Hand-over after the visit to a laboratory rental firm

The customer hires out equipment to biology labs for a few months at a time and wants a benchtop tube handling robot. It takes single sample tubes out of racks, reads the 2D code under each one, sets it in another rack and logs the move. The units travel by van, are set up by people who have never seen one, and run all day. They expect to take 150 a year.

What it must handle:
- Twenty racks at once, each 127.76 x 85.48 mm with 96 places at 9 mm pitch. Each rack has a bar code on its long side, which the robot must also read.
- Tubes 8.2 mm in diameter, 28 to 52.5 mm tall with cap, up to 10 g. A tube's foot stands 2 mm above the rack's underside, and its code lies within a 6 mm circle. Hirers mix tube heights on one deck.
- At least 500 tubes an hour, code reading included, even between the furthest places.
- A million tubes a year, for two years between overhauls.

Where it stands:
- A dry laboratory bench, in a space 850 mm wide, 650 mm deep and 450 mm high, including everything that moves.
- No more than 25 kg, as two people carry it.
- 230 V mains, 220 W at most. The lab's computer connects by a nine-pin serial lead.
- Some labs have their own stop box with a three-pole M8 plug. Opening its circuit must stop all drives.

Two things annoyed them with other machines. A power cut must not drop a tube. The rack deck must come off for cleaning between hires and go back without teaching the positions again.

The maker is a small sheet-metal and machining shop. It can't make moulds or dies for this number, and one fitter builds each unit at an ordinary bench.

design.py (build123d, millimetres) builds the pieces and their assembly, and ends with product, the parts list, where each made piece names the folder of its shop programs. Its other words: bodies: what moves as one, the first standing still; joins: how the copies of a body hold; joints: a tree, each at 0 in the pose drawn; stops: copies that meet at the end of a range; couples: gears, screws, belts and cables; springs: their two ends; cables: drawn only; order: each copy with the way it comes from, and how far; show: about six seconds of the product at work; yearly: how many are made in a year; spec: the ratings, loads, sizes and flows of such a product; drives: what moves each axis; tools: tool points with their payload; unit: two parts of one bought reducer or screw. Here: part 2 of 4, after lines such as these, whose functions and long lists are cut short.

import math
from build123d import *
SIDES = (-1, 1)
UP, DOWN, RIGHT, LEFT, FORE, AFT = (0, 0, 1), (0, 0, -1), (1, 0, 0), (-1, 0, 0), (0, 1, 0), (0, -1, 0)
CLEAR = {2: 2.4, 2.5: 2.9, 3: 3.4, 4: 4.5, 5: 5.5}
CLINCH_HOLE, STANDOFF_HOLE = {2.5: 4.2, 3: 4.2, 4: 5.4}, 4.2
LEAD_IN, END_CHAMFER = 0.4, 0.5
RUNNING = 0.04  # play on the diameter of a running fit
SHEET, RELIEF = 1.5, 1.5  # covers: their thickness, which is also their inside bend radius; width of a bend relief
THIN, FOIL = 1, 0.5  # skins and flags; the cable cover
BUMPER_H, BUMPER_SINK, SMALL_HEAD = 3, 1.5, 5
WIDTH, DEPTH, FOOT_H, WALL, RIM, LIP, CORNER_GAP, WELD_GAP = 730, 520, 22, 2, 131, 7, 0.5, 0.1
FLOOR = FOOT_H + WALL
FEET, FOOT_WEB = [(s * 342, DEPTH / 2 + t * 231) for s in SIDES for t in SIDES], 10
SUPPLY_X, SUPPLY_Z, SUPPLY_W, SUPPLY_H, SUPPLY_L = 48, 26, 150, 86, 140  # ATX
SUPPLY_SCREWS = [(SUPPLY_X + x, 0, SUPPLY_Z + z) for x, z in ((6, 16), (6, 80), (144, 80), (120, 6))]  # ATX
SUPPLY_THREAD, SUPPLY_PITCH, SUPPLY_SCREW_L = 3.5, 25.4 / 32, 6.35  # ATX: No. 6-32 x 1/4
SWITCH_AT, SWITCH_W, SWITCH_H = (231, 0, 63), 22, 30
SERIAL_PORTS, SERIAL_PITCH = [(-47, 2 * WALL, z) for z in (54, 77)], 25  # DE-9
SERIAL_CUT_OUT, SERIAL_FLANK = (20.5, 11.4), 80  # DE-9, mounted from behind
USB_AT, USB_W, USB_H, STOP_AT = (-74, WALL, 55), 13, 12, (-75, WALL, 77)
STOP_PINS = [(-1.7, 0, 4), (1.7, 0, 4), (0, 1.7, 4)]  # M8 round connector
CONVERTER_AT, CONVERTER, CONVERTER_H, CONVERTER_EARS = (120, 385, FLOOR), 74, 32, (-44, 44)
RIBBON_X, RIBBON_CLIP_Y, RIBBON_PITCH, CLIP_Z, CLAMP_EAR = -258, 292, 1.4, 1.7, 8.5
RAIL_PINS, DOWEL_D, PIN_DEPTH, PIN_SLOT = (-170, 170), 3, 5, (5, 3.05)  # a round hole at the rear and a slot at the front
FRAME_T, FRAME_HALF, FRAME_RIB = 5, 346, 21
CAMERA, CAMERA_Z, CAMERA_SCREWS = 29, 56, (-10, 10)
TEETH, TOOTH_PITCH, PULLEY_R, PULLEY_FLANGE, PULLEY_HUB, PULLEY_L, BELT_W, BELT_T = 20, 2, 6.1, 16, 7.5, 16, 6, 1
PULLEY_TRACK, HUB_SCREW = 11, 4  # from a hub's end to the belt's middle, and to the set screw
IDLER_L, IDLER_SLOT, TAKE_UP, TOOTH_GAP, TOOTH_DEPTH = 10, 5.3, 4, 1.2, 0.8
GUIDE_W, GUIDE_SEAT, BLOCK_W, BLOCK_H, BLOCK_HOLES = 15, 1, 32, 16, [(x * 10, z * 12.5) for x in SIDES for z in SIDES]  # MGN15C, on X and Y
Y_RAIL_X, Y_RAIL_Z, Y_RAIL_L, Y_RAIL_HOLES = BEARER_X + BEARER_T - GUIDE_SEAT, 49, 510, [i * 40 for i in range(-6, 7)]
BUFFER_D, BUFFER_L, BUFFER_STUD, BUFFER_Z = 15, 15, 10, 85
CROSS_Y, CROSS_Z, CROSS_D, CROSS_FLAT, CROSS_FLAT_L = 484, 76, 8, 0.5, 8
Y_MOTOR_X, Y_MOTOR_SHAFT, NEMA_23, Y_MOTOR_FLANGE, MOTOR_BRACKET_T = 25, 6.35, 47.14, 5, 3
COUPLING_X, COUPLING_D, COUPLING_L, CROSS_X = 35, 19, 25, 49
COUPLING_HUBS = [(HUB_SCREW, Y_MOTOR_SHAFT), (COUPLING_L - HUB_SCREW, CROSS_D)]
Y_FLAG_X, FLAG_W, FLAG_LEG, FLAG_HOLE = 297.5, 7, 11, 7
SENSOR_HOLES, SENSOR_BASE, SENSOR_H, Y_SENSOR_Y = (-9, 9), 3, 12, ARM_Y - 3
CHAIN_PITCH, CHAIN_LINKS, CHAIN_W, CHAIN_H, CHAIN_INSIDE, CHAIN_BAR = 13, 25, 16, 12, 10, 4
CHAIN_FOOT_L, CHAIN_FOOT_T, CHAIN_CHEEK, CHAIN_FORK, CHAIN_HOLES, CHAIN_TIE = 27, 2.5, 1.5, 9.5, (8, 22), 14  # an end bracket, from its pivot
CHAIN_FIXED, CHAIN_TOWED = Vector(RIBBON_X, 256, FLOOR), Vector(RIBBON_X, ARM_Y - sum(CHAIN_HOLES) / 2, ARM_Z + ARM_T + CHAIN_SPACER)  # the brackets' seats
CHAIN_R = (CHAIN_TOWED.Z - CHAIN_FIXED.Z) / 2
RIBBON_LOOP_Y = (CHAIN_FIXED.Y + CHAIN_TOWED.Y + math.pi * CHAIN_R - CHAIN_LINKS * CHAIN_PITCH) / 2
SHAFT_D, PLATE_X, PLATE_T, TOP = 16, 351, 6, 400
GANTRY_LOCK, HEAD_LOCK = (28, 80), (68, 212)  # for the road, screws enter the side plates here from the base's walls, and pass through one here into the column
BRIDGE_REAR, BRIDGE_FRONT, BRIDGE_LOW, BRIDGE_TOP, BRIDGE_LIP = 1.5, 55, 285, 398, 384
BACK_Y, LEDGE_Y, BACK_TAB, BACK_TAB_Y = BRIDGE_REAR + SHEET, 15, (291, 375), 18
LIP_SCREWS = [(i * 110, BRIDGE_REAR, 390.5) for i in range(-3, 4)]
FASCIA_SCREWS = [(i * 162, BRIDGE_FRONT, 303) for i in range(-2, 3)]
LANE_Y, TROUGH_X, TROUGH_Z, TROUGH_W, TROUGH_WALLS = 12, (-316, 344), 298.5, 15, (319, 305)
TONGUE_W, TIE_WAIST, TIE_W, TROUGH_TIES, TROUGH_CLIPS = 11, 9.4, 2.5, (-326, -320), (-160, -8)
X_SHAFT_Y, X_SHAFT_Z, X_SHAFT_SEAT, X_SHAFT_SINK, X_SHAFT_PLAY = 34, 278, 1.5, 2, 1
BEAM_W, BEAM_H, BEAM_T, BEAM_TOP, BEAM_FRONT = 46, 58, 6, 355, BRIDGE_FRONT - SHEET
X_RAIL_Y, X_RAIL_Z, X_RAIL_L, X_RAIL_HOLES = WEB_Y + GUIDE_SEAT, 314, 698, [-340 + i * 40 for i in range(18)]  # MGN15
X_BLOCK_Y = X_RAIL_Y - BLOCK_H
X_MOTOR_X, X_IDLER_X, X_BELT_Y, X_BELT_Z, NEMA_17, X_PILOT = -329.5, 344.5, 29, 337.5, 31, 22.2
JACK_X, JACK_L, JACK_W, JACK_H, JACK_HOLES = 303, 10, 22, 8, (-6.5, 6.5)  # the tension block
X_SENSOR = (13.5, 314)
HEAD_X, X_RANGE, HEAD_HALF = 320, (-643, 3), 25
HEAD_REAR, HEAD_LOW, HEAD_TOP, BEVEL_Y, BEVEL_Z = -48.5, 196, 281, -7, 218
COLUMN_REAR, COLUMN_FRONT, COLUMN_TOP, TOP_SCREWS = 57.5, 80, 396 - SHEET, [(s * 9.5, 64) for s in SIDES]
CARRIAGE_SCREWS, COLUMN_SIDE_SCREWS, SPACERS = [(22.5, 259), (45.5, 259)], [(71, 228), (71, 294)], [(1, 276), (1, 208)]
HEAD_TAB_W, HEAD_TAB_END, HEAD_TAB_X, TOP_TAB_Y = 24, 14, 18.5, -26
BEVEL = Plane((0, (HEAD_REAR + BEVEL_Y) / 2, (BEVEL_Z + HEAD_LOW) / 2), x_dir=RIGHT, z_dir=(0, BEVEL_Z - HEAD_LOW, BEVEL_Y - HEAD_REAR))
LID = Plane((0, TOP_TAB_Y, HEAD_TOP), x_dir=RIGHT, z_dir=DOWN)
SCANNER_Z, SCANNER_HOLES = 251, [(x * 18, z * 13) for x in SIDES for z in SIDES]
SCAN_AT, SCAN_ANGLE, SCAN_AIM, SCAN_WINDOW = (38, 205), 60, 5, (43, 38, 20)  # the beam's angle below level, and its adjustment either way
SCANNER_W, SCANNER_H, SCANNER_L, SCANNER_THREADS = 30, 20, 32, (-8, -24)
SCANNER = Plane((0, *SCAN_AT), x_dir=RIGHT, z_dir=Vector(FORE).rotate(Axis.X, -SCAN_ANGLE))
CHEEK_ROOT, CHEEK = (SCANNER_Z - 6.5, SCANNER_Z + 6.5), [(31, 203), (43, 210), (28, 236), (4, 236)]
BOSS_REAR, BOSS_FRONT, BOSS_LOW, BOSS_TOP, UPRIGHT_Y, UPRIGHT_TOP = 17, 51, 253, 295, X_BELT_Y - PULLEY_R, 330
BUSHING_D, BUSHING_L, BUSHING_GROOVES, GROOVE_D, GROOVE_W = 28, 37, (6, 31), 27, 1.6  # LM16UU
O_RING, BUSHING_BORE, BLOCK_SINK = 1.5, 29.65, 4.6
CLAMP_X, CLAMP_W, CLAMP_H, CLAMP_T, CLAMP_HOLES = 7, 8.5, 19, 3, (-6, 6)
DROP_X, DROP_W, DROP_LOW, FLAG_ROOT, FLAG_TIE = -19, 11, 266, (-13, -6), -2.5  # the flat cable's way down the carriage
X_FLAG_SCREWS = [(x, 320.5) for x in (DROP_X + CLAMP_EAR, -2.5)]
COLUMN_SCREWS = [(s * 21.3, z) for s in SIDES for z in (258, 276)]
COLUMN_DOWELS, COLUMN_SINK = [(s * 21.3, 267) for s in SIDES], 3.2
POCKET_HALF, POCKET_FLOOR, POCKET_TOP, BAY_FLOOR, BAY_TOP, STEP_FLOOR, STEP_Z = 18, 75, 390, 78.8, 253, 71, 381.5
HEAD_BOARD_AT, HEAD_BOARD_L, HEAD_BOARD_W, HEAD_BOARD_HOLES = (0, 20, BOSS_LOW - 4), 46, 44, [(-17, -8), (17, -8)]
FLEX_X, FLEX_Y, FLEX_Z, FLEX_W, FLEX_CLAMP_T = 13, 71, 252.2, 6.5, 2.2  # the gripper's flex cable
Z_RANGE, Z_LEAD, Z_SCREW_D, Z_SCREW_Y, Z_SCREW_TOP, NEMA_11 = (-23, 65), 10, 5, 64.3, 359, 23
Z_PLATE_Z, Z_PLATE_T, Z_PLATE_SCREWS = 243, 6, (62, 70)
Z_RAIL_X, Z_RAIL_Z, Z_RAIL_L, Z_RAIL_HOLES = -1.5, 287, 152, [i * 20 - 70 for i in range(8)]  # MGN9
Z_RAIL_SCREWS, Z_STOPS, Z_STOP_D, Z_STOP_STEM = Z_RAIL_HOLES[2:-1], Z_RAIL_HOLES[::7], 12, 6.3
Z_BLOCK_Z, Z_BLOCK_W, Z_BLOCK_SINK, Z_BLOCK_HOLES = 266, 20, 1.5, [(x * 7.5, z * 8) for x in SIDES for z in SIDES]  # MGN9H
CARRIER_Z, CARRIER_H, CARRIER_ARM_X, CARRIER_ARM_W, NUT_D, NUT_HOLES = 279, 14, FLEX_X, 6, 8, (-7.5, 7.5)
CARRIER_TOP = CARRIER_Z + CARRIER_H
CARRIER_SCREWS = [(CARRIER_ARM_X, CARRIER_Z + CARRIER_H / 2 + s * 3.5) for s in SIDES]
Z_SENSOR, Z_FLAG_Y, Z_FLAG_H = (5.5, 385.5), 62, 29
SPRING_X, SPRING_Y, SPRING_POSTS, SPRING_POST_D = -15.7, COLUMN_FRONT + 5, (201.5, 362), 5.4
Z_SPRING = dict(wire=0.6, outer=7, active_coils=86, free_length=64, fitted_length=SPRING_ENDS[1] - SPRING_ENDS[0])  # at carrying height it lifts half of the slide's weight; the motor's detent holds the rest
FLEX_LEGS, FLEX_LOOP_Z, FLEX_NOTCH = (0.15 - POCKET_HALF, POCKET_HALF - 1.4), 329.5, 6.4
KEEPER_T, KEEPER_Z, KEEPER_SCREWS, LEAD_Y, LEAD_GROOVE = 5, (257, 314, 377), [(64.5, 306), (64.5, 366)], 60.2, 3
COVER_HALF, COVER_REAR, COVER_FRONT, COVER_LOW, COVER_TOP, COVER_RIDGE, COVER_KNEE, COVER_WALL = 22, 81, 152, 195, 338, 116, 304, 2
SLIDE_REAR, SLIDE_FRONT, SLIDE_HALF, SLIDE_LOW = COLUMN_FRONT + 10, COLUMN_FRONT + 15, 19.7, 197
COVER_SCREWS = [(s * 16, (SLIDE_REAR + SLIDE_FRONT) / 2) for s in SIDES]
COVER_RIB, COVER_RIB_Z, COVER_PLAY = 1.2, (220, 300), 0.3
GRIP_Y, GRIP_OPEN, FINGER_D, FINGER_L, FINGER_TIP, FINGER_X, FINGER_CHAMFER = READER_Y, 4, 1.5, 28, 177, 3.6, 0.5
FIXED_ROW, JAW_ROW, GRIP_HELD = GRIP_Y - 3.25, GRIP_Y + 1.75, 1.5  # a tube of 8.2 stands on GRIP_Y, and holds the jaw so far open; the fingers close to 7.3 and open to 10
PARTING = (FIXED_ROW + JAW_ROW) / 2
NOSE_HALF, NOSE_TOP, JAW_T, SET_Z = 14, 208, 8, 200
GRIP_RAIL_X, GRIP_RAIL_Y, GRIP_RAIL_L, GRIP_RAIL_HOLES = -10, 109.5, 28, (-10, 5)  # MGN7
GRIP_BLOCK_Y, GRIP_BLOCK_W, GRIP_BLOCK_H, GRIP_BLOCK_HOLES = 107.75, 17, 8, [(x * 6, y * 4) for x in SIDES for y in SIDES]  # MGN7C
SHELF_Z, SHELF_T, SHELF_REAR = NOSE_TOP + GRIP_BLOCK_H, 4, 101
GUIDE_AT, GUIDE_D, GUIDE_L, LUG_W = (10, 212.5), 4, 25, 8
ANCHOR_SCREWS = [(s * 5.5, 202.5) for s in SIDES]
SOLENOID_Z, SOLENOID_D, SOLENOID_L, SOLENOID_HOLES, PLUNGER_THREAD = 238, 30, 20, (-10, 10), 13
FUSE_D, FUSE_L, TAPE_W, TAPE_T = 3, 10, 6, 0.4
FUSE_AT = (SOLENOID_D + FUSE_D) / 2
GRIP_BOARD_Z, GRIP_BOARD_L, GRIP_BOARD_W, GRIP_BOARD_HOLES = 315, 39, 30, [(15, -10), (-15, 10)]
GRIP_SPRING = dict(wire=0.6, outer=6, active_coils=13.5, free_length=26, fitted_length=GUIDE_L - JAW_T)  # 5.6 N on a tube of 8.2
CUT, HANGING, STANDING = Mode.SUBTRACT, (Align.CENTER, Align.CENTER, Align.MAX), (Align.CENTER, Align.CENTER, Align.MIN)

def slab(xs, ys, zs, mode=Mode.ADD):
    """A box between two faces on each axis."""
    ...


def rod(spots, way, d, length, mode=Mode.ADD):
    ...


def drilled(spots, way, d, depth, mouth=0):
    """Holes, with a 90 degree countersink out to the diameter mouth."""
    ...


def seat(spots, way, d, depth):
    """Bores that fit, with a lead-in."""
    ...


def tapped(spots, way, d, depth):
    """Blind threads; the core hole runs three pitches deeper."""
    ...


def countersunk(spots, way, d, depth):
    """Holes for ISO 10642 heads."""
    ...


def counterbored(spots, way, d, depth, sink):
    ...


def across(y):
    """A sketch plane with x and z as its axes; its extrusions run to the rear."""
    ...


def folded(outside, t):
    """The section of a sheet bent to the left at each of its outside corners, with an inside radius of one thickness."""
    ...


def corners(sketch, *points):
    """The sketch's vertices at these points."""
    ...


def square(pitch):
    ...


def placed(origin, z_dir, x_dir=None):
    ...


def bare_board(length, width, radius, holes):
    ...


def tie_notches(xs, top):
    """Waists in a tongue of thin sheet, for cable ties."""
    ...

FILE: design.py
def make_cable_trough():
    """The head's flat cable is tied to its tongue, and rolls between its walls, clear of the carriage"""
    rear, front, low = LANE_Y - TROUGH_W / 2, LANE_Y + TROUGH_W / 2, TROUGH_Z - THIN
    section = [(rear, TROUGH_WALLS[0]), (rear, low), (front, low), (front, TROUGH_WALLS[1])]
    with BuildPart() as trough:
        extrude(Plane.YZ.offset(TROUGH_X[0]) * folded(section, THIN), TROUGH_X[1] - TROUGH_X[0], dir=RIGHT)
        slab((TROUGH_TIES[0] - 4, TROUGH_X[0]), (LANE_Y - TONGUE_W / 2, LANE_Y + TONGUE_W / 2), (low, TROUGH_Z))
        tie_notches(TROUGH_TIES, TROUGH_Z)
    return trough.part


def make_bridge_cover():
    section = [(BRIDGE_FRONT, BRIDGE_LOW), (BRIDGE_FRONT, BRIDGE_TOP), (BRIDGE_REAR, BRIDGE_TOP), (BRIDGE_REAR, BRIDGE_LIP)]
    with BuildPart() as cover:
        extrude(Plane.YZ * folded(section, SHEET), PLATE_X - CORNER_GAP, dir=RIGHT, both=True)
        drilled(LIP_SCREWS, FORE, CLEAR[3], SHEET)
        drilled(FASCIA_SCREWS, AFT, CLEAR[2.5], SHEET)
    return cover.part


# Head


def make_carriage():
    """Joins the ball bushing, the rail's block, the belt and the column. A ledge under the block sets it square"""
    tower, ledge = X_BELT_Z + CLAMP_H / 2, X_RAIL_Z - BLOCK_W / 2
    with BuildPart() as carriage:
        with BuildSketch(Plane.YZ) as side:
            Polygon((BOSS_REAR, BOSS_LOW), (COLUMN_REAR, BOSS_LOW), (COLUMN_REAR, HEAD_TOP), (BOSS_FRONT, HEAD_TOP), (BOSS_FRONT, BOSS_TOP), (X_BLOCK_Y + 2, BOSS_TOP),
                    (X_BLOCK_Y + 2, ledge), (X_BLOCK_Y, ledge), (X_BLOCK_Y, tower), (UPRIGHT_Y, tower), (UPRIGHT_Y, BOSS_TOP), (BOSS_REAR, BOSS_TOP), align=None)
        extrude(amount=HEAD_HALF, both=True)
        with BuildSketch(across(COLUMN_REAR)):
            for s in SIDES:
                with Locations((CLAMP_X + s * (CLAMP_W / 2 + HEAD_HALF), UPRIGHT_TOP + CLAMP_H)):
                    RectangleRounded(2 * HEAD_HALF, 2 * CLAMP_H, 2.2)
        extrude(amount=COLUMN_REAR, mode=CUT)
        with BuildSketch(across(UPRIGHT_Y)), Locations((DROP_X + DROP_W / 2, DROP_LOW)):  # the flat cable passes here
            RectangleRounded(2 * DROP_W, 2 * (BOSS_TOP - DROP_LOW), 2.2, align=(Align.MAX, Align.MIN))
        extrude(amount=UPRIGHT_Y - BOSS_REAR, mode=CUT)
        seat([(HEAD_HALF, X_SHAFT_Y, X_SHAFT_Z)], LEFT, BUSHING_BORE, BUSHING_L)  # the bushing floats in two O-rings, so that it can't bind against the rail
        drilled([(HEAD_HALF, X_SHAFT_Y, X_SHAFT_Z)], LEFT, SHAFT_D + 2, 2 * HEAD_HALF)
        counterbored([(x, UPRIGHT_Y, X_RAIL_Z + z) for x, z in BLOCK_HOLES], FORE, 3, X_BLOCK_Y - UPRIGHT_Y, BLOCK_SINK)
        drilled([(CLAMP_X, UPRIGHT_Y, X_BELT_Z + z) for z in CLAMP_HOLES] + [(x, UPRIGHT_Y, z) for x, z in X_FLAG_SCREWS], FORE, 3, X_BLOCK_Y - UPRIGHT_Y)
        with BuildSketch(across(UPRIGHT_Y)), Locations((CLAMP_X, X_BELT_Z)), GridLocations(TOOTH_PITCH, 1, 4, 1):
            SlotOverall(BELT_W + 1, TOOTH_GAP, rotation=90)
        extrude(amount=-TOOTH_DEPTH, mode=CUT)
        tapped([(x, COLUMN_REAR, z) for x, z in COLUMN_SCREWS], AFT, 3, 6.5)
        seat([(x, COLUMN_REAR, z) for x, z in COLUMN_DOWELS], AFT, DOWEL_D, 5)
        tapped([(x, HEAD_BOARD_AT[1] - y, BOSS_LOW) for x, y in HEAD_BOARD_HOLES], UP, 3, 6)
        for s in SIDES:
            tapped([(s * HEAD_HALF, y, z) for y, z in CARRIAGE_SCREWS], (-s, 0, 0), 3, 6)
    return carriage.part


def make_belt_clamp():
    with BuildPart() as clamp:
        with BuildSketch(across(0)):
            RectangleRounded(CLAMP_W, CLAMP_H, 1.5)
        extrude(amount=CLAMP_T)
        drilled([(0, 0, z) for z in CLAMP_HOLES], AFT, CLEAR[3], CLAMP_T)
    return clamp.part


def make_x_flag():
    """Its lower leg is the home sensor's vane; the rolling end of the flat cable is tied to its upper leg"""
    low, rear, front, left, right = X_SENSOR[1] - THIN / 2, LANE_Y - TONGUE_W / 2, LANE_Y + TONGUE_W / 2, DROP_X - 4, FLAG_TIE + 4
    section = [(X_SENSOR[0] - 3, low), (UPRIGHT_Y, low), (UPRIGHT_Y, UPRIGHT_TOP), (rear, UPRIGHT_TOP)]
    with BuildPart() as bracket:
        extrude(Plane.YZ.offset(left) * folded(section, THIN), right - left, dir=RIGHT)
        for xs, vane, tongue in (((left, FLAG_ROOT[0]), front, rear), ((FLAG_ROOT[1], right), rear, front)):
            slab(xs, (vane, UPRIGHT_Y), (low, low + 3), CUT)
            slab(xs, (tongue, UPRIGHT_Y), (UPRIGHT_TOP - 3, UPRIGHT_TOP), CUT)
        slab((left, left + 2), (rear, front), (low, low + THIN), CUT)  # the sensor trips between the outer wells and the bumper
        tie_notches([FLAG_TIE], UPRIGHT_TOP)
        drilled([(x, UPRIGHT_Y, z) for x, z in X_FLAG_SCREWS], AFT, CLEAR[3], THIN)
    return bracket.part


def make_column():
    """A channel, open to the rear, with the Z motor in its foot; the gripper's flex cable rolls above the carrier."""
    low = HEAD_LOW + SHEET
    with BuildPart() as column:
        slab((-HEAD_HALF, HEAD_HALF), (COLUMN_REAR, COLUMN_FRONT), (low, COLUMN_TOP))
        for floor, top in ((STEP_FLOOR, POCKET_TOP), (POCKET_FLOOR, STEP_Z), (BAY_FLOOR, BAY_TOP)):
            with BuildSketch(across(floor)), Locations((0, top)):
                RectangleRounded(2 * POCKET_HALF, top, 3.5, align=(Align.CENTER, Align.MAX))
            extrude(amount=floor - COLUMN_REAR, mode=CUT)
        with BuildSketch(across(COLUMN_FRONT)), Locations((CARRIER_ARM_X - 1, BAY_TOP - 4)):  # for the carrier's arm and the flex cable
            RectangleRounded(CARRIER_ARM_W + 4, CARRIER_TOP + Z_RANGE[1] - BAY_TOP + 7, 3.2, align=(Align.CENTER, Align.MIN))
        extrude(amount=COLUMN_FRONT - POCKET_FLOOR, mode=CUT)
        drilled([(Z_RAIL_X, COLUMN_FRONT, Z_RAIL_Z + z) for z in Z_RAIL_SCREWS], AFT, 3, COLUMN_FRONT - POCKET_FLOOR)
        drilled([(SPRING_X, COLUMN_FRONT, SPRING_POSTS[1])], AFT, 3, COLUMN_FRONT - POCKET_FLOOR)
        countersunk([(-HEAD_HALF, y, z) for y, z in KEEPER_SCREWS], RIGHT, 3, HEAD_HALF - POCKET_HALF)
        counterbored([(x, COLUMN_FRONT, z) for x, z in COLUMN_SCREWS], AFT, 3, COLUMN_FRONT - COLUMN_REAR, COLUMN_SINK)
        seat([(x, COLUMN_REAR, z) for x, z in COLUMN_DOWELS], FORE, DOWEL_D, 6)
        tapped([(Z_SENSOR[0] + x, STEP_FLOOR, Z_SENSOR[1]) for x in SENSOR_HOLES], FORE, 2.5, 5.7)
        drilled([(x, y, COLUMN_TOP) for x, y in TOP_SCREWS], DOWN, 3, COLUMN_TOP - POCKET_TOP)
        for s in SIDES:
            drilled([(s * HEAD_HALF, y, z) for y, z in COLUMN_SIDE_SCREWS], (-s, 0, 0), 3, HEAD_HALF - POCKET_HALF)
            drilled([(s * HEAD_HALF, *HEAD_LOCK)], (-s, 0, 0), 4, HEAD_HALF - POCKET_HALF)
            counterbored([(s * HEAD_HALF, y, Z_PLATE_Z + Z_PLATE_T / 2) for y in Z_PLATE_SCREWS], (-s, 0, 0), 3, HEAD_HALF - POCKET_HALF, COLUMN_SINK)
    return column.part


def make_column_cap():
    """Covers the top edges of the head's sides."""
    with BuildPart() as cap:
        with BuildSketch(Plane.XY.offset(COLUMN_TOP)):
            with Locations((0, (COLUMN_REAR + COLUMN_FRONT) / 2)):
                RectangleRounded(2 * (HEAD_HALF + SHEET), COLUMN_FRONT - COLUMN_REAR, 1)
            with Locations(*TOP_SCREWS):
                Circle(CLEAR[3] / 2, mode=CUT)
        extrude(amount=SHEET)
    return cap.part


def make_scanner_bracket():
    """Its cheek holds the scanner by a pivot screw, and by a second one in a slot that sets the beam's angle"""
    back, side, (low, high), zone = HEAD_REAR + SHEET, SCANNER_W / 2 + WALL, CHEEK_ROOT, 2 * WALL
    pivot, lock = (SCANNER.from_local_coords((SCANNER_W / 2, 0, z)) for z in SCANNER_THREADS)
    with BuildPart() as bracket:
        with BuildSketch(across(back + WALL)), Locations((0, SCANNER_Z)):
            RectangleRounded(46, 36, 2)
        extrude(amount=WALL)
        slab((side - zone - 1, HEAD_HALF), (back, back + WALL), (low - WALL, high + WALL), CUT)
        extrude(Plane.XY.offset(low) * folded([(0, back), (side, back), (side, back + zone + 1)], WALL), high - low, dir=UP)
        with BuildSketch(Plane.YZ.offset(side - WALL)) as cheek:
            Polygon((back + zone, low), (back + 14, low), *CHEEK, (back + 19, high), (back + zone, high), align=None)
            fillet([v for v in cheek.vertices() if v.X > back + zone + 1], 4)
            with Locations((lock.Y, lock.Z)):
                SlotCenterToCenter(2 * (lock - pivot).length * math.tan(math.radians(SCAN_AIM)), CLEAR[3], rotation=90 - SCAN_ANGLE, mode=CUT)
        extrude(amount=WALL)
        drilled([pivot], RIGHT, 3.2, WALL)
        drilled([(x, back, SCANNER_Z + z) for x, z in SCANNER_HOLES], FORE, CLINCH_HOLE[3], WALL)
    return bracket.part


def head_side(side):
    """Two tabs carry the wrap. Its screws lie flush, so that the head comes close to the side plates."""
    outer, inner, zone = side * (HEAD_HALF + SHEET), side * HEAD_HALF, 3 * SHEET
    box = [(HEAD_REAR, HEAD_TOP), (HEAD_REAR, BEVEL_Z), (BEVEL_Y, HEAD_LOW)]
    tab = [(outer, zone + 2), (outer, SHEET), (side * HEAD_TAB_END, SHEET)]
    with BuildPart() as sheet:
        with BuildSketch(Plane.YZ.offset(inner)) as outline:
            Polygon(*box, (COLUMN_FRONT, HEAD_LOW), (COLUMN_FRONT, COLUMN_TOP), (COLUMN_REAR, COLUMN_TOP), (COLUMN_REAR, HEAD_TOP), align=None)
            fillet(corners(outline, *box), 2 * SHEET)
            with Locations((X_SHAFT_Y, HEAD_TOP)):
                SlotCenterToCenter(2 * (HEAD_TOP - X_SHAFT_Z), SHAFT_D + 4, rotation=90, mode=CUT)
        extrude(amount=side * SHEET)
        drilled([(outer, y, z) for y, z in CARRIAGE_SCREWS + COLUMN_SIDE_SCREWS + SPACERS], (-side, 0, 0), CLEAR[3], SHEET, SMALL_HEAD + 0.1)
        drilled([(outer, *HEAD_LOCK)], (-side, 0, 0), CLEAR[4], SHEET)
        for face in (LID, BEVEL):
            with Locations(face):
                slab((inner, outer), (-HEAD_TAB_W / 2 - RELIEF, HEAD_TAB_W / 2 + RELIEF), (0, zone + 1), CUT)  # bend relief
            extrude(face.location * across(0).location * folded(tab[::-side], SHEET), HEAD_TAB_W / 2, dir=face.y_dir, both=True)
            drilled([face.from_local_coords((side * HEAD_TAB_X, 0, 0))], face.z_dir, CLINCH_HOLE[3], 2 * SHEET)
    return sheet.part


def make_near_head_side():
    return head_side(-1)


def make_far_head_side():
    return head_side(1)


def make_head_wrap():
    section = [(LEDGE_Y - 1, HEAD_TOP), (HEAD_REAR, HEAD_TOP), (HEAD_REAR, BEVEL_Z), (BEVEL_Y, HEAD_LOW), (COLUMN_FRONT, HEAD_LOW)]
    with BuildPart() as wrap:
        extrude(Plane.YZ * folded(section, SHEET), HEAD_HALF - CORNER_GAP, dir=RIGHT, both=True)
        for face in (LID, BEVEL):
            drilled([face.from_local_coords((s * HEAD_TAB_X, 0, 0)) for s in SIDES], face.z_dir, CLEAR[3], SHEET)
        drilled([(x, HEAD_REAR, SCANNER_Z + z) for x, z in SCANNER_HOLES], FORE, CLEAR[3], SHEET)
        with BuildSketch(Plane.XY.offset(HEAD_LOW)), Locations((0, SCAN_WINDOW[0])):  # the scanner looks out here
            RectangleRounded(*SCAN_WINDOW[1:], 3)
        extrude(amount=SHEET, mode=CUT)
    return wrap.part


def make_head_board():
    return bare_board(HEAD_BOARD_L, HEAD_BOARD_W, 2, HEAD_BOARD_HOLES)


# Z axis and gripper


def make_z_motor_plate():
    """It floats in its screws' holes until the lead screw is in line with its nut."""
    half = POCKET_HALF - 0.05
    with BuildPart() as plate:
        slab((-half, half), (-15, BAY_FLOOR - Z_SCREW_Y - 0.4), (0, Z_PLATE_T))
        seat([(0, 0, 0)], UP, 22.05, Z_PLATE_T)  # NEMA 11
        drilled([(x, y, 0) for x, y in square(NEMA_11)], UP, CLEAR[2.5], Z_PLATE_T)
        for s in SIDES:
            drilled([(s * half, y - Z_SCREW_Y, Z_PLATE_T / 2) for y in Z_PLATE_SCREWS], (-s, 0, 0), 3, 12)
    return plate.part


def make_nut_carrier():
    """Sits on the lead screw's nut, and reaches through the column to the slide."""
    rear, front, end = COLUMN_REAR + 0.5 - Z_SCREW_Y, POCKET_FLOOR - 1 - Z_SCREW_Y, SLIDE_REAR - Z_SCREW_Y
    left, a, b = KEEPER_T + 2 - POCKET_HALF, CARRIER_ARM_X - CARRIER_ARM_W / 2, CARRIER_ARM_X + CARRIER_ARM_W / 2
    with BuildPart() as carrier:
        with BuildSketch() as plan:
            Polygon((left, rear), (b, rear), (b, end), (a, end), (a, front), (left, front), align=None)
            fillet(corners(plan, (a, front)), 3.2)
        extrude(amount=CARRIER_H)
        seat([(0, 0, 0)], UP, NUT_D + 0.05, CARRIER_H)
        tapped([(x, 0, 0) for x in NUT_HOLES], UP, 2.5, 6)
        tapped([(Z_SENSOR[0] + FLAG_HOLE, Z_FLAG_Y - Z_SCREW_Y, CARRIER_H)], DOWN, 3, 6)
        tapped([(FLEX_X - CLAMP_EAR, FLEX_Y - Z_SCREW_Y, CARRIER_H)], DOWN, 2.5, 5)
        tapped([(x, end, z - CARRIER_Z) for x, z in CARRIER_SCREWS], AFT, 3, 8)
    return carrier.part


def make_cable_keeper():
    """Lies on the wall of the column's channel. The Z sensor's lead runs shut in its groove, and its foot holds the fixed leg of the flex cable."""
    (low, step, top), wall, rear, edge, front = KEEPER_Z, -POCKET_HALF, COLUMN_REAR + 0.2, FLEX_Y - FLEX_W / 2 - 0.5, POCKET_FLOOR - 0.3
    with BuildPart() as keeper:
        with BuildSketch(Plane.YZ.offset(wall)) as outline:
            Polygon((rear, low), (front, low), (front, step), (edge, step), (edge, top), (rear, top), align=None)
            fillet(corners(outline, (edge, step)), 3.2)
        extrude(amount=KEEPER_T)
        slab((wall, wall + LEAD_GROOVE), (LEAD_Y - LEAD_GROOVE / 2, LEAD_Y + LEAD_GROOVE / 2), (low, top), CUT)
        slab((wall, wall + 0.3), (edge, front), (low, top), CUT)  # takes the flex cable, with an adhesive tape on each face
        drilled([(wall, y, z) for y, z in KEEPER_SCREWS], RIGHT, 3, KEEPER_T)
    return keeper.part

def make_slide():
    """A rib on its back lies against the side of the Z block, and sets it upright."""
    t, top, rib = SLIDE_FRONT - SLIDE_REAR, COVER_TOP - COVER_WALL, Z_RAIL_X + Z_BLOCK_W / 2
    with BuildPart() as slide:
        with BuildSketch(across(SLIDE_FRONT)):
            with Locations((0, SLIDE_LOW)):
                RectangleRounded(2 * SLIDE_HALF, top - SLIDE_LOW, 2.5, align=(Align.CENTER, Align.MIN))
            with Locations((0, GRIP_BOARD_Z + 2)):
                RectangleRounded(20, 24, 5.5, mode=CUT)
            with Locations((SLIDE_HALF, CARRIER_TOP + FLEX_NOTCH / 2)):
                SlotCenterToCenter(2 * (SLIDE_HALF - FLEX_X) + FLEX_W, FLEX_NOTCH, mode=CUT)  # the flex cable slips in from the edge
            with Locations(*COLUMN_SCREWS):
                Circle(3.5, mode=CUT)  # a driver passes to the column's screws
        extrude(amount=t)
        slab((rib, rib + 3), (SLIDE_REAR - 1, SLIDE_REAR), (Z_BLOCK_Z - 15, CARRIER_Z - 1))
        counterbored([(Z_RAIL_X + x, SLIDE_FRONT, Z_BLOCK_Z + z) for x, z in Z_BLOCK_HOLES], AFT, 3, t, Z_BLOCK_SINK)
        drilled([(x, SLIDE_FRONT, z) for x, z in CARRIER_SCREWS], AFT, CLEAR[3], t)
        countersunk([(x, SLIDE_REAR, z) for x, z in ANCHOR_SCREWS + [(0, SOLENOID_Z + z) for z in SOLENOID_HOLES]], FORE, 3, t)
        drilled([(SPRING_X, SLIDE_REAR, SPRING_POSTS[0])] + [(-x, SLIDE_REAR, GRIP_BOARD_Z + z) for x, z in GRIP_BOARD_HOLES], FORE, 3, t)
        tapped([(x, y, top) for x, y in COVER_SCREWS], DOWN, 2.5, 7)
    return slide.part


def finger_holes(y):
    drilled([(s * FINGER_X, y, SLIDE_LOW) for s in SIDES], UP, FINGER_D + 0.05, FINGER_TIP + FINGER_L - SLIDE_LOW)
    for s in SIDES:
        tapped([(s * NOSE_HALF, y, SET_Z)], (-s, 0, 0), 2.5, NOSE_HALF - FINGER_X)


def make_anchor_block():
    """Holds the two fixed fingers, the tube sensor and the jaw's rail; the spring's screw stands in its lug."""
    lug, top = NOSE_HALF - LUG_W, GUIDE_AT[1] + LUG_W / 2
    with BuildPart() as block:
        with BuildSketch(across(PARTING)) as face:
            Polygon((-NOSE_HALF, SLIDE_LOW), (NOSE_HALF, SLIDE_LOW), (NOSE_HALF, top), (lug, top), (lug, NOSE_TOP), (-NOSE_HALF, NOSE_TOP), align=None)
            fillet(corners(face, (lug, NOSE_TOP)), 3.2)
        extrude(amount=PARTING - SLIDE_FRONT)
        tapped([(x, SLIDE_FRONT, z) for x, z in ANCHOR_SCREWS], FORE, 3, 8)
        tapped([(GUIDE_AT[0], PARTING, GUIDE_AT[1])], AFT, 3, 7)
        tapped([(GRIP_RAIL_X, GRIP_RAIL_Y + y, NOSE_TOP) for y in GRIP_RAIL_HOLES], DOWN, 2, 4.2)
        finger_holes(FIXED_ROW)
        drilled([(0, FIXED_ROW, SLIDE_LOW)], UP, 3.05, NOSE_TOP - SLIDE_LOW)  # the sensor's lead leaves at the top
    return block.part


def make_jaw():
    """Holds the two moving fingers; its shelf lies on the guide's block, and the solenoid pushes its upright."""
    left, right, low, top = GRIP_RAIL_X - GRIP_BLOCK_W / 2, GRIP_RAIL_X + GRIP_BLOCK_W / 2, NOSE_TOP - 0.5, SHELF_Z + SHELF_T
    with BuildPart() as jaw:
        with BuildSketch(across(PARTING + JAW_T)) as face:
            Polygon((-NOSE_HALF, SLIDE_LOW), (NOSE_HALF, SLIDE_LOW), (NOSE_HALF, top), (left, top), (left, SHELF_Z), (-NOSE_HALF, SHELF_Z), align=None)
            with Locations((0, (top + SOLENOID_Z) / 2)):
                SlotCenterToCenter(SOLENOID_Z - top, 10, rotation=90)
            fillet(corners(face, (-5, top), (5, top)), 3.2)
            with Locations((left, (low + SHELF_Z) / 2)):
                SlotCenterToCenter(2 * GRIP_BLOCK_W, SHELF_Z - low, mode=CUT)  # passes rail and block
        extrude(amount=JAW_T)
        slab((left, right), (SHELF_REAR, PARTING), (SHELF_Z, top))
        drilled([(GRIP_RAIL_X + x, GRIP_BLOCK_Y + y, top) for x, y in GRIP_BLOCK_HOLES], DOWN, CLEAR[2], SHELF_T)
        drilled([(GUIDE_AT[0], PARTING, GUIDE_AT[1])], FORE, GUIDE_D + 0.6, JAW_T)
        drilled([(0, PARTING, SOLENOID_Z)], FORE, 4.2, JAW_T)  # the plunger finds its own line, and is then nutted fast
        finger_holes(JAW_ROW)
    return jaw.part


def make_gripper_board():
    return bare_board(GRIP_BOARD_L, GRIP_BOARD_W, 2, GRIP_BOARD_HOLES)


def make_finger():
    with BuildPart() as finger:
        Cylinder(FINGER_D / 2, FINGER_L, align=STANDING)
        chamfer(finger.edges().filter_by(GeomType.CIRCLE), FINGER_CHAMFER)
    return finger.part


def coil(wire, outer, fitted_length, **_):
    with BuildPart() as spring:
        Cylinder(outer / 2, fitted_length, align=STANDING)
        Cylinder(outer / 2 - wire, fitted_length, align=STANDING, mode=CUT)
    return spring.part


def make_grip_spring():
    return coil(**GRIP_SPRING)


def make_z_spring():
    return coil(**Z_SPRING)


def make_head_cover():
    """Open behind and below; it rides on the slide."""
    slope = math.atan2(COVER_TOP - COVER_KNEE, COVER_FRONT - COVER_RIDGE)
    with BuildPart() as cover:
        for inset, radius, mode in ((0, 4, Mode.ADD), (COVER_WALL, 4 - COVER_WALL, CUT)):
            top, front = COVER_TOP - inset, COVER_FRONT - inset
            ridge = (COVER_RIDGE - inset * math.tan(slope / 2), top)
            knee = (front, COVER_KNEE - inset * math.tan(math.pi / 4 - slope / 2))
            with BuildPart(mode=mode) as body:
                with BuildSketch(Plane.YZ) as side:
                    Polygon((COVER_REAR, COVER_LOW), (front, COVER_LOW), knee, ridge, (COVER_REAR, top), align=None)
                    fillet(corners(side, knee, ridge), radius + 3)
                extrude(amount=COVER_HALF - inset, both=True)
                flanks = body.faces().filter_by(Axis.X).edges()
                fillet([e for e in flanks if e.center().Y > COVER_REAR + 1 and e.center().Z > COVER_LOW + 1], radius)
        slab((COVER_WALL - COVER_HALF, Z_RAIL_X + Z_STOP_D / 2 + 1), (COVER_REAR, SLIDE_REAR - 0.7), (COVER_TOP - 2 * COVER_WALL, COVER_TOP), CUT)  # passes the rail and the spring
        for s in SIDES:  # ribs take the slide's edges between them
            for y, way in ((SLIDE_REAR - COVER_PLAY, -1), (SLIDE_FRONT + COVER_PLAY, 1)):
                slab((s * (COVER_HALF - COVER_WALL - COVER_RIB), s * (COVER_HALF - COVER_WALL)), (y, y + way * COVER_WALL), COVER_RIB_Z)
        drilled([(x, y, COVER_TOP) for x, y in COVER_SCREWS], DOWN, CLEAR[2.5], COVER_WALL)
    return cover.part


# Bought parts


def screw(kind, d, length):
    """A cap (ISO 4762), button (ISO 7380), low, countersunk (ISO 10642), small-headed countersunk or set (ISO 4026) screw."""
    r, tip, cone = d / 2, 0.12 * d, {"sunk": 0.62 * d, "small": (SMALL_HEAD - d) / 2}.get(kind, 0)
    cap, button, high = {2: (1.9, 1.75, 1.3), 2.5: (2.25, 2.35, 1.4), 3: (2.75, 2.85, 1.65), 3.5: (2.85, 3.3, 1.85), 4: (3.5, 3.8, 2.2), 5: (4.25, 4.75, 2.75)}[d]
    top = {"cap": d, "button": high, "low": 1.5}.get(kind, 0)
    with BuildPart() as part:
        with BuildSketch(Plane.XZ):
            with BuildLine():
                Polyline((0, top), (0, -length), (r - tip, -length), (r, tip - length), (r, -cone))
                if kind == "button":
                    Polyline((r, 0), (button, 0), (button, 0.15 * high))
                    RadiusArc((button, 0.15 * high), (0.42 * button, top), -0.85 * d)
                    Line((0.42 * button, top), (0, top))
                elif cone:
                    Polyline((r, -cone), (r + cone, 0), (0, 0))
                elif kind == "set":
                    Line((r, 0), (0, 0))
                else:
                    Polyline((r, 0), (cap, 0), (cap, 0.9 * top), (cap - 0.1 * top, top), (0, top))
            make_face()
        revolve(axis=Axis.Z)
        with BuildSketch(Plane.XY.offset(top)):
            RegularPolygon({"cap": 0.4, "set": 0.25}.get(kind, 0.3) * d, 6, major_radius=False)
        extrude(amount=-(0.55 if kind == "cap" else 0.35) * d, mode=CUT)
    return part.part


def ring(bore, outer, length):
    with BuildPart() as part:
        Cylinder(outer / 2, length, align=STANDING)
        if bore:
            Cylinder(bore / 2, length, align=STANDING, mode=CUT)
    return part.part


def nut(d, flats, height):
    with BuildPart() as part:
        with BuildSketch():
            RegularPolygon(flats / 2, 6, major_radius=False)
            Circle(d / 2, mode=CUT)
        extrude(amount=height)
    return part.part


def lock_nut(d, flats, height, overall):
    with BuildPart() as part:
        add(nut(d, flats, height))
        rod([(0, 0, height)], UP, 0.9 * flats, overall - height)
        drilled([(0, 0, 0)], UP, d, overall)
    return part.part


def make_spring_pin():
    with BuildPart() as part:
        add(ring(DOWEL_D - 1.2, DOWEL_D, 10))
        slab((0, DOWEL_D), (-0.2, 0.2), (0, 10), CUT)
    return part.part


def pin(d, length, tap=0):
    with BuildPart() as part:
        Cylinder(d / 2, length, align=STANDING)
        chamfer(part.edges().filter_by(GeomType.CIRCLE), min(d / 10, 0.5))
        if tap:
            drilled([(0, 0, 0)], UP, tap, 3 * tap)
            drilled([(0, 0, length)], DOWN, tap, 3 * tap)
    return part.part


def make_grooved_pin():
    """ISO 8745: three grooves swell the half that is driven into the frame."""
    with BuildPart() as part:
        add(pin(DOWEL_D, 12))
        rod([(0, 0, END_CHAMFER)], UP, DOWEL_D + 0.06, FRAME_T - END_CHAMFER)
        with BuildSketch(), PolarLocations(DOWEL_D / 2, 3):
            Rectangle(0.4, 0.4, rotation=45)
        extrude(amount=FRAME_T, mode=CUT)
    return part.part


def pad(length, width, t):
    with BuildPart() as part:
        with BuildSketch():
            RectangleRounded(length, width, 1.5)
        extrude(amount=t)
    return part.part


def clinch_nut(d):
    outer, height = (7.9, 2) if d == 4 else (6.3, 1.5)
    with BuildPart() as part:
        rod([(0, 0, 0)], UP, outer, height)
        rod([(0, 0, 0)], DOWN, CLINCH_HOLE[d], 0.9)
        drilled([(0, 0, height)], DOWN, d, height + 0.9)
    return part.part


def make_foot():
    with BuildPart() as foot:
        Cone(16, 19, FOOT_H, align=STANDING)
        fillet(foot.edges().sort_by(Axis.Z)[0], 3)
        drilled([(0, 0, 0)], UP, CLEAR[4], FOOT_H)
        drilled([(0, 0, 0)], UP, 13, FOOT_H - FOOT_WEB)
    return foot.part


def make_bumper():
    with BuildPart() as bumper:
        Cylinder(5, BUMPER_H, align=HANGING)
        fillet(bumper.edges().sort_by(Axis.Z)[0], 1)
    return bumper.part


def make_buffer():
    with BuildPart() as buffer:
        rod([(0, 0, 0)], UP, BUFFER_D, BUFFER_L)
        fillet(buffer.edges().sort_by(Axis.Z)[-1], 1)
        rod([(0, 0, 0)], DOWN, 4, BUFFER_STUD)
    return buffer.part


def make_rail_stop():
    """Its stem is pressed into a counterbore of the rail. It is hard, so that the slide stops before the carrier can pinch the flex cable."""
    with BuildPart() as stop:
        rod([(0, 0, 0)], UP, Z_STOP_STEM, 3.5)
        chamfer(stop.edges().sort_by(Axis.Z)[0], LEAD_IN)
        rod([(0, 0, 3.5)], UP, Z_STOP_D, 2.2)
    return stop.part


def make_supply():
    """Its fan, grille, inlet and mains switch look through the rear wall."""
    fan, inlet = (SUPPLY_X + 48, SUPPLY_Z + 46), (SUPPLY_X + 117, SUPPLY_Z + 63)
    with BuildPart() as supply:
        slab((SUPPLY_X, SUPPLY_X + SUPPLY_W), (WALL, WALL + SUPPLY_L), (SUPPLY_Z, SUPPLY_Z + SUPPLY_H))
        drilled([(fan[0], WALL, fan[1])], FORE, 74, 22)
        rod([(fan[0], WALL + 3, fan[1])], FORE, 30, 19)
        with BuildSketch(across(WALL + 16)), Locations(fan), PolarLocations(24, 7):
            Ellipse(11.5, 7, rotation=25)
        extrude(amount=8)
        with BuildSketch(across(WALL + 1.5)), Locations(fan):
            for r in (31, 25, 19, 13, 7):
                Circle(r + 0.8)
                Circle(r - 0.8, mode=CUT)
            for angle in (45, 135):
                Rectangle(76, 1.6, rotation=angle)
        extrude(amount=1.5)
        with BuildSketch(across(WALL)):
            with Locations(inlet):
                RectangleRounded(31, 23, 2)
            with Locations((inlet[0], inlet[1] - 21)):
                Rectangle(28, 7)
            with Locations((inlet[0], inlet[1] - 38)):
                RectangleRounded(21, 14, 1)
        extrude(amount=3)
        with BuildSketch(across(WALL + 13)) as mouth, Locations(inlet):  # IEC 60320 C14
            Rectangle(24.5, 16.5)
            chamfer(mouth.vertices().group_by(Axis.Y)[-1], 4.5)
            with Locations((-7, -2), (0, 2), (7, -2)):
                Rectangle(2, 4, mode=CUT)
        extrude(amount=16, mode=CUT)
        with BuildSketch(across(WALL + SUPPLY_L)), Locations((SUPPLY_X + 65, SUPPLY_Z + SUPPLY_H / 2)), GridLocations(9, 1, 12, 1):
            SlotOverall(64, 4, rotation=90)
        extrude(amount=3, mode=CUT)
        drilled(SUPPLY_SCREWS, FORE, SUPPLY_THREAD, WALL + 8)
    return supply.part


def make_converter():
    with BuildPart() as converter:
        with BuildSketch():
            RectangleRounded(CONVERTER + 26, 20, 5)
        extrude(amount=WALL)
        Box(CONVERTER, CONVERTER, CONVERTER_H, align=STANDING)
        with Locations((0, 0, CONVERTER_H)), GridLocations(7, 1, 10, 1):
            Box(4, CONVERTER, 8, align=HANGING, mode=CUT)
        drilled([(x, 0, 0) for x in CONVERTER_EARS], UP, CLEAR[4], WALL)
    return converter.part


def snap_body(w, h, depth):
    """The body of a part that snaps into a 2 mm panel, whose face is z = 0."""
    Box(w - 0.2, h - 0.2, depth, align=HANGING)
    with BuildSketch(Plane.YZ) as barbs:
        Polygon((h / 2 + 0.4, -WALL), (-h / 2 - 0.4, -WALL), (0.1 - h / 2, -WALL - 4), (h / 2 - 0.1, -WALL - 4), align=None)
    extrude(barbs.sketch, w / 4, both=True)


def make_power_switch():
    with BuildPart() as switch:
        snap_body(SWITCH_W, SWITCH_H, 20)
        Box(SWITCH_W + 3, SWITCH_H + 3, 2, align=STANDING)
        with BuildSketch(Plane.YZ):
            Polygon((-12, 2), (12, 2), (12, 7), (0, 3.8), (-12, 3), align=None)
        extrude(amount=8.5, both=True)
        with Locations((0, 0, -20)), GridLocations(11, 12, 2, 2):
            Box(6.3, 0.8, 9, align=HANGING)
    return switch.part


def make_usb_socket():
    with BuildPart() as socket:
        snap_body(USB_W, USB_H, 18)
        Box(USB_W + 2, USB_H + 2, 1, align=STANDING)
        with BuildSketch(Plane.XY.offset(1)) as mouth:  # USB type B
            Rectangle(8.5, 7.8)
            chamfer(mouth.vertices().group_by(Axis.Y)[-1], 1.4)
            Rectangle(5.6, 3.2, mode=CUT)
        extrude(amount=-9, mode=CUT)
    return socket.part


def serial_socket(pins):
    """DE-9, with pins or with sockets; its flange's face is z = 0."""
    with BuildPart() as socket:
        Box(31, 12.5, 4, align=HANGING)
        Box(19, 10.5, 12, align=HANGING)
        with BuildSketch() as shell:
            Trapezoid(17.8, 8.6, SERIAL_FLANK, rotation=180)
            fillet(shell.vertices(), 2.2)
        extrude(amount=6)
        with BuildSketch(Plane.XY.offset(6)):
            if pins:
                offset(shell.sketch_local, -0.5)
            with Locations(*[((i - 4) * 1.37, 1.42 * (-1) ** i) for i in range(9)]):
                Circle(0.5, mode=CUT if pins else Mode.ADD)
        extrude(amount=-5, mode=CUT)
        drilled([(s * SERIAL_PITCH / 2, 0, 0) for s in SIDES], DOWN, 3, 4)
    return socket.part


def make_jack_screw():
    with BuildPart() as post:
        add(nut(2.5, 4.7, 5))
        rod([(0, 0, 1)], DOWN, 3, 7)
    return post.part


def make_stop_jack():
    """M8 round connector with three sockets; the plug's nut screws into its mouth."""
    with BuildPart() as jack:
        rod([(0, 0, 0)], UP, 11, 4)
        rod([(0, 0, 0)], DOWN, 8, 8)
        rod([(0, 0, -8)], DOWN, 6.5, 5)
        drilled([(0, 0, 4)], DOWN, 8, 3.5)
        rod([(0, 0, 4)], DOWN, 5, 3.5)
        drilled(STOP_PINS, DOWN, 1, 6)
    return jack.part


def make_stop_plug():
    """Ends the stop box's lead; box and lead are left out. Its coupling nut is drawn as one with it"""
    with BuildPart() as plug:
        rod([(0, 0, 4)], UP, 10, 10)
        chamfer(plug.edges().sort_by(Axis.Z)[-1], 1)
        rod([(0, 0, 4)], DOWN, 8, 3)
        drilled([(0, 0, 4)], DOWN, 5.2, 3)
        rod(STOP_PINS, DOWN, 1 - RUNNING, 5)
    return plug.part


def make_camera():
    """Its light comes from a half mirror over the lens, so that it reaches up the reader post's bore."""
    with BuildPart() as camera:
        Box(CAMERA, CAMERA, CAMERA)
        rod([(0, 0, CAMERA / 2)], UP, 18, 12)
        slab((-16, 16), (-12, 12), (CAMERA / 2 + 12, CAMERA / 2 + 36))
        drilled([(0, 0, CAMERA / 2 + 36)], DOWN, 16, 3)
        drilled([(-CAMERA / 2, y, 0) for y in CAMERA_SCREWS], RIGHT, 3, 6)
    return camera.part


def make_scanner():
    """Its beam leaves the window, at z = 0, along +z."""
    with BuildPart() as scanner:
        Box(SCANNER_W, SCANNER_H, SCANNER_L, align=HANGING)
        Box(SCANNER_W - 4, 14, 1, align=HANGING, mode=CUT)
        drilled([(SCANNER_W / 2, 0, z) for z in SCANNER_THREADS], LEFT, 3, 5)
    return scanner.part


def make_home_sensor():
    with BuildPart() as sensor:
        Box(23, 6, SENSOR_BASE, align=STANDING)
        Box(12.6, 6, SENSOR_H, align=STANDING)
        slab((-2.5, 2.5), (-3, 3), (4, SENSOR_H), CUT)
        drilled([(x, 0, 0) for x in SENSOR_HOLES], UP, 2.7, SENSOR_BASE)
    return sensor.part


def make_cable_clip():
    with BuildPart() as clip:
        slab((-4, 4), (-5.5, 5.5), (0, 3.6))
        slab((-4, 4), (-4.6, 4.6), (0.8, 2.6), CUT)
    return clip.part


def make_cable_clamp():
    with BuildPart() as clamp:
        add(make_cable_clip())
        slab((-4, 4), (5.5, CLAMP_EAR + 4), (0, 2))
        drilled([(0, CLAMP_EAR, 0)], UP, CLEAR[3], 2)
    return clamp.part


def make_flex_clamp():
    """A finger that is open to one side, where the cable comes in."""
    with BuildPart() as clamp:
        slab((-3, 3), (-1.5, CLAMP_EAR + 3), (0, FLEX_CLAMP_T))
        slab((-3, 3), (-1.5, FLEX_W / 2 + 0.15), (0, 0.5), CUT)
        drilled([(0, CLAMP_EAR, 0)], UP, CLEAR[2.5], FLEX_CLAMP_T)
    return clamp.part


def make_cable_tie():
    """Drawn tight round a tongue, whose top is z = 0, and the flat cable on it."""
    with BuildPart() as tie:
        slab((-TIE_W / 2, TIE_W / 2), (-TIE_WAIST / 2 - 0.9, TIE_WAIST / 2 + 0.9), (-THIN - 0.9, 2.3))
        fillet(tie.edges().filter_by(Axis.X), 0.9)
        slab((-2.2, 2.2), (-2.2, 2.2), (-THIN - 3.5, -THIN))
        slab((-TIE_W / 2, TIE_W / 2), (-TIE_WAIST / 2, TIE_WAIST / 2), (-THIN, 1.4), CUT)
    return tie.part


def chain_bracket(play=0.0):
    """Its cheeks take an end link at y = 0, and its foot stands on z = 0. A tie passes through the two slots."""
    inner, outer, tongue = CHAIN_W / 2 + play, CHAIN_W / 2 + CHAIN_CHEEK, TIE_WAIST / 2
    slots = (CHAIN_TIE - TIE_W / 2 - 0.25, CHAIN_TIE + TIE_W / 2 + 0.25)
    with BuildPart() as bracket:
        with BuildSketch(Plane.YZ):
            with Locations((0, CHAIN_H / 2)):
                Circle(CHAIN_H / 2)
            Polygon((0, 0), (CHAIN_FOOT_L, 0), (CHAIN_FOOT_L, CHAIN_FOOT_T), (CHAIN_TIE, CHAIN_FOOT_T), (CHAIN_H / 2, CHAIN_H), (0, CHAIN_H), align=None)
        extrude(amount=outer, both=True)
        slab((-inner, inner), (-CHAIN_H, CHAIN_FOOT_L), (CHAIN_FOOT_T, CHAIN_H), CUT)
        slab((-inner, inner), (-CHAIN_H, CHAIN_BAR / 2), (0, CHAIN_H), CUT)
        slab((-tongue, tongue), (CHAIN_TIE - TIE_W, CHAIN_TIE + TIE_W), (0, CHAIN_FOOT_T - THIN), CUT)
        for s in SIDES:
            slab((s * tongue, s * inner), (0, CHAIN_FORK), (0, CHAIN_H), CUT)
            slab((s * tongue, s * (tongue + RELIEF)), slots, (0, CHAIN_H), CUT)
        countersunk([(0, y, CHAIN_FOOT_T) for y in CHAIN_HOLES], DOWN, 3, CHAIN_FOOT_T)
    return bracket.part


def chain_pivot(n):
    """The y and z of the chain's nth pivot, counted from the floor's bracket."""
    past = n * CHAIN_PITCH - (CHAIN_FIXED.Y - RIBBON_LOOP_Y)
    turn = min(max(past / CHAIN_R, 0), math.pi)
    return Vector(RIBBON_LOOP_Y + abs(past - turn * CHAIN_R) - CHAIN_R * math.sin(turn), FLOOR + CHAIN_H / 2 + CHAIN_R * (1 - math.cos(turn)))


def make_cable_chain():
    """With its fixed bracket. Its links bend one way only and stop when straight, so the upper run carries itself and the flat cables."""
    pivots = [chain_pivot(n) for n in range(CHAIN_LINKS + 1)]
    with BuildPart() as chain:
        with BuildSketch(Plane.YZ.offset(RIBBON_X)) as sides:
            with BuildLine():
                Polyline(*pivots)
                offset(amount=CHAIN_H / 2, side=Side.BOTH)
            make_face()
        extrude(amount=CHAIN_W / 2, both=True)
        extrude(sides.sketch, CHAIN_INSIDE / 2, both=True, mode=CUT)
        with BuildSketch(Plane.YZ.offset(RIBBON_X)), Locations(*[placed((a + b) / 2, UP, b - a) for a, b in zip(pivots, pivots[1:])]):
            Rectangle(CHAIN_BAR, CHAIN_H)  # the outer cross bars open, and the cables are laid in with their plugs on
            Rectangle(CHAIN_BAR, CHAIN_INSIDE, mode=CUT)
        extrude(amount=CHAIN_INSIDE / 2, both=True)
        with Locations(CHAIN_FIXED):
            add(chain_bracket())
    return chain.part


def stator(frame, length, pilot, pitch, hole, depth, shaft):
    """A stepper's case: its face is z = 0, with four holes of that size and depth."""
    with BuildPart() as case:
        for z, height, corner in ((0, length, frame / 6), (0, length / 5, frame / 16), (-0.8 * length, length / 5, frame / 16)):
            with BuildSketch(Plane.XY.offset(z)) as section:
                Rectangle(frame, frame)
                chamfer(section.vertices(), corner)
            extrude(amount=-height)
        rod([(0, 0, 0)], UP, pilot, 1.6)
        drilled([(0, 0, 1.6)], DOWN, shaft + RUNNING, length + 1.6)
        drilled([(0, 0, -length / 5)], DOWN, 0.6 * frame + 0.4, 0.6 * length)
        drilled([(x, y, 0) for x, y in square(pitch)], DOWN, hole, depth)
    return case.part


def make_y_motor():
    """NEMA 23: plain holes pass through its flange, and the corners behind them are cut away."""
    with BuildPart() as case:
        add(stator(56.4, 56, 38.1, NEMA_23, 5.1, Y_MOTOR_FLANGE, Y_MOTOR_SHAFT))
        drilled([(x, y, -Y_MOTOR_FLANGE) for x, y in square(NEMA_23)], DOWN, 11, 56)
    return case.part


def rotor(frame, length, shaft, reach, flat=CROSS_FLAT, tail=0):
    """reach and tail: how far its shaft stands out in front and behind."""
    with BuildPart() as part:
        rod([(0, 0, reach)], DOWN, shaft, reach + length + tail)
        rod([(0, 0, -length / 5 - 0.05)], DOWN, 0.6 * frame, 0.6 * length - 0.1)
        if flat:
            slab((shaft / 2 - flat, shaft), (-shaft, shaft), (4, reach), CUT)
        if tail:
            slab((shaft / 2 - flat, shaft), (-shaft, shaft), (-length - 3, -length - tail), CUT)
    return part.part


def make_coupling():
    """The motor's end is z = 0, and its set screws come from +x. Its helical cut is left out"""
    with BuildPart() as part:
        add(ring(Y_MOTOR_SHAFT, COUPLING_D, COUPLING_L))
        drilled([(0, 0, COUPLING_L)], DOWN, CROSS_D, COUPLING_L / 2)
        drilled([(0, 0, z) for z, _ in COUPLING_HUBS], RIGHT, 3, COUPLING_D)
    return part.part


def make_lead_nut():
    with BuildPart() as part:
        with BuildSketch():
            SlotOverall(21, 11)
        extrude(amount=-3)
        rod([(0, 0, 0)], UP, NUT_D, 12)
        drilled([(0, 0, -3)], UP, Z_SCREW_D + RUNNING, 15)
        drilled([(x, 0, 0) for x in NUT_HOLES], DOWN, CLEAR[2.5], 3)
    return part.part


def toothed(z):
    with BuildSketch(Plane.XY.offset(z)) as wheel:
        Circle(PULLEY_R)
        with PolarLocations(PULLEY_R - 0.2, TEETH):
            Circle(0.55, mode=CUT)
    extrude(wheel.sketch, (BELT_W + 1) / 2, both=True)


def pulley(bore):
    """Its hub's end is z = 0, and its set screw comes from +x."""
    with BuildPart() as part:
        rod([(0, 0, 0)], UP, PULLEY_FLANGE, PULLEY_HUB)
        toothed(PULLEY_TRACK)
        rod([(0, 0, PULLEY_L)], DOWN, PULLEY_FLANGE, 1.5)
        drilled([(0, 0, 0)], UP, bore, PULLEY_L)
        drilled([(0, 0, HUB_SCREW)], RIGHT, 3, PULLEY_FLANGE)
    return part.part


def make_idler():
    with BuildPart() as wheel:
        toothed(0)
        for s in SIDES:
            rod([(0, 0, s * (BELT_W + 1) / 2)], (0, 0, s), PULLEY_FLANGE, 1)
        Cylinder(4 + RUNNING / 2, IDLER_L, mode=CUT)
        Cylinder(4.6, 3.1, mode=CUT)
    return wheel.part


def make_idler_core():
    with BuildPart() as core:
        Cylinder(4, IDLER_L)
        Cylinder(4.5, 3)
        Cylinder(2.5, IDLER_L, mode=CUT)
    return core.part


def belt(centres):
    """Its teeth are left out"""
    with BuildPart() as band:
        with BuildSketch():
            SlotCenterToCenter(centres, 2 * (PULLEY_R + BELT_T))
            SlotCenterToCenter(centres, 2 * PULLEY_R, mode=CUT)
        extrude(amount=BELT_W / 2, both=True)
    return band.part


def make_ball_bushing():
    with BuildPart() as bushing:
        add(ring(SHAFT_D + RUNNING, BUSHING_D, BUSHING_L))
        with Locations(*[(0, 0, z - GROOVE_W / 2) for z in BUSHING_GROOVES]):
            add(ring(GROOVE_D, BUSHING_D, GROOVE_W), mode=CUT)
    return bushing.part


def make_o_ring():
    with BuildPart() as part:
        Torus((GROOVE_D + O_RING) / 2, O_RING / 2)
    return part.part


def rail_section(w, h, play=0.0):
    with BuildSketch() as section:
        Rectangle(w + 2 * play, h + play, align=(Align.CENTER, Align.MIN))
        with Locations((-w / 2, 0.72 * h), (w / 2, 0.72 * h)):
            Circle(h / 8 - play, mode=CUT)
    return section.sketch


def guide_rail(w, h, length, holes, sink, d=3):
    """A miniature profile rail along x, on z = 0."""
    with BuildPart() as rail:
        extrude(Plane.YZ * rail_section(w, h), length / 2, both=True)
        counterbored([(x, 0, h) for x in holes], DOWN, d, h, sink)
    return rail.part


def guide_block(w, h, length, width, low, top, holes, depth, d=3):
    with BuildPart() as block:
        slab((-length / 2, length / 2), (0.4 - width / 2, width / 2 - 0.4), (low, top - 0.4))
        slab((5 - length / 2, length / 2 - 5), (-width / 2, width / 2), (low, top))
        extrude(Plane.YZ * rail_section(w, h, RUNNING / 2), length, both=True, mode=CUT)
        drilled([(x, y, top) for x, y in holes], DOWN, d, depth)
    return block.part


def make_spring_post():
    """It stands across the spring's pull, and the hook lies round its neck."""
    neck = SPRING_Y - COLUMN_FRONT
    with BuildPart() as post:
        rod([(0, 0, 0)], UP, SPRING_POST_D, neck - 1.5)
        rod([(0, 0, -4.5)], UP, 3, 4.5 + neck + 1.5)
        rod([(0, 0, neck + 1.5)], UP, SPRING_POST_D, 1.8)
        with BuildSketch(Plane.XY.offset(neck + 3.3)):
            RegularPolygon(1, 6, major_radius=False)
        extrude(amount=-1.3, mode=CUT)
    return post.part


def make_solenoid():
    with BuildPart() as case:
        rod([(0, 0, 0)], UP, SOLENOID_D, SOLENOID_L)
        drilled([(0, 0, 2)], UP, 13 + RUNNING, 9 + GRIP_OPEN + 0.1)
        drilled([(0, 0, SOLENOID_L)], DOWN, 6 + RUNNING, 10)
        drilled([(x, 0, 0) for x in SOLENOID_HOLES], UP, 3, 6)
    return case.part


def make_plunger():
    with BuildPart() as plunger:
        rod([(0, 0, 2.1)], UP, 13, 9)
        rod([(0, 0, PARTING - SLIDE_FRONT)], DOWN, 6, 15)
        rod([(0, 0, PARTING - SLIDE_FRONT)], UP, 3, PLUNGER_THREAD)
    return plunger.part


def make_fuse_tape():
    """Binds the thermal fuse to the solenoid's case."""
    with BuildPart() as tape:
        for grow, mode in ((TAPE_T, Mode.ADD), (0, CUT)):
            large, small = SOLENOID_D / 2 + grow, FUSE_D / 2 + grow
            lean = math.degrees(math.acos((large - small) / FUSE_AT))
            with BuildSketch():
                Circle(large)
                with Locations((FUSE_AT, 0)):
                    Circle(small)
                below, above = (Vector(1, 0).rotate(Axis.Z, s * lean) for s in SIDES)
                Polygon(below * large, below * small + (FUSE_AT, 0), above * small + (FUSE_AT, 0), above * large, align=None)
            extrude(amount=TAPE_W / 2, both=True, mode=mode)
    return tape.part


def make_guide_screw():
    """It guides the grip spring, which bears on its head."""
    with BuildPart() as part:
        rod([(0, 0, 0)], UP, 7, 3)
        rod([(0, 0, 0)], DOWN, GUIDE_D - RUNNING, GUIDE_L)
        rod([(0, 0, -GUIDE_L)], DOWN, 3, 6)
        with BuildSketch(Plane.XY.offset(3)):
            RegularPolygon(1, 6, major_radius=False)
        extrude(amount=-2, mode=CUT)
    return part.part


HEAD = Location((HEAD_X, 0, 0))
Y_MOTOR = placed((Y_MOTOR_X, CROSS_Y, CROSS_Z), RIGHT, UP)
X_MOTOR = placed((X_MOTOR_X, X_BELT_Y, BEAM_TOP), DOWN, RIGHT)
Z_MOTOR = HEAD * Location((0, Z_SCREW_Y, Z_PLATE_Z))
X_IDLER = Location((X_IDLER_X, X_BELT_Y, X_BELT_Z))
X_TUG, X_JACK = (Location((x, X_BELT_Y, BEAM_TOP)) for x in (X_IDLER_X, JACK_X))
Y_RAILS = [placed((s * Y_RAIL_X, DEPTH / 2, Y_RAIL_Z), (s, 0, 0), FORE) for s in SIDES]
CARRIER = HEAD * Location((0, Z_SCREW_Y, CARRIER_Z))
SOLENOID = HEAD * placed((0, SLIDE_FRONT, SOLENOID_Z), FORE, UP)
GRIP_BOARD = HEAD * placed((0, SLIDE_FRONT + 4, GRIP_BOARD_Z), FORE, LEFT)
BUSHING = HEAD * placed((HEAD_HALF - BUSHING_L, X_SHAFT_Y, X_SHAFT_Z), RIGHT)

HEAD_BOARD = HEAD * Location(HEAD_BOARD_AT, (180, 0, 0))
COUPLINGS = [placed((s * COUPLING_X, CROSS_Y, CROSS_Z), (s, 0, 0), UP) for s in SIDES]
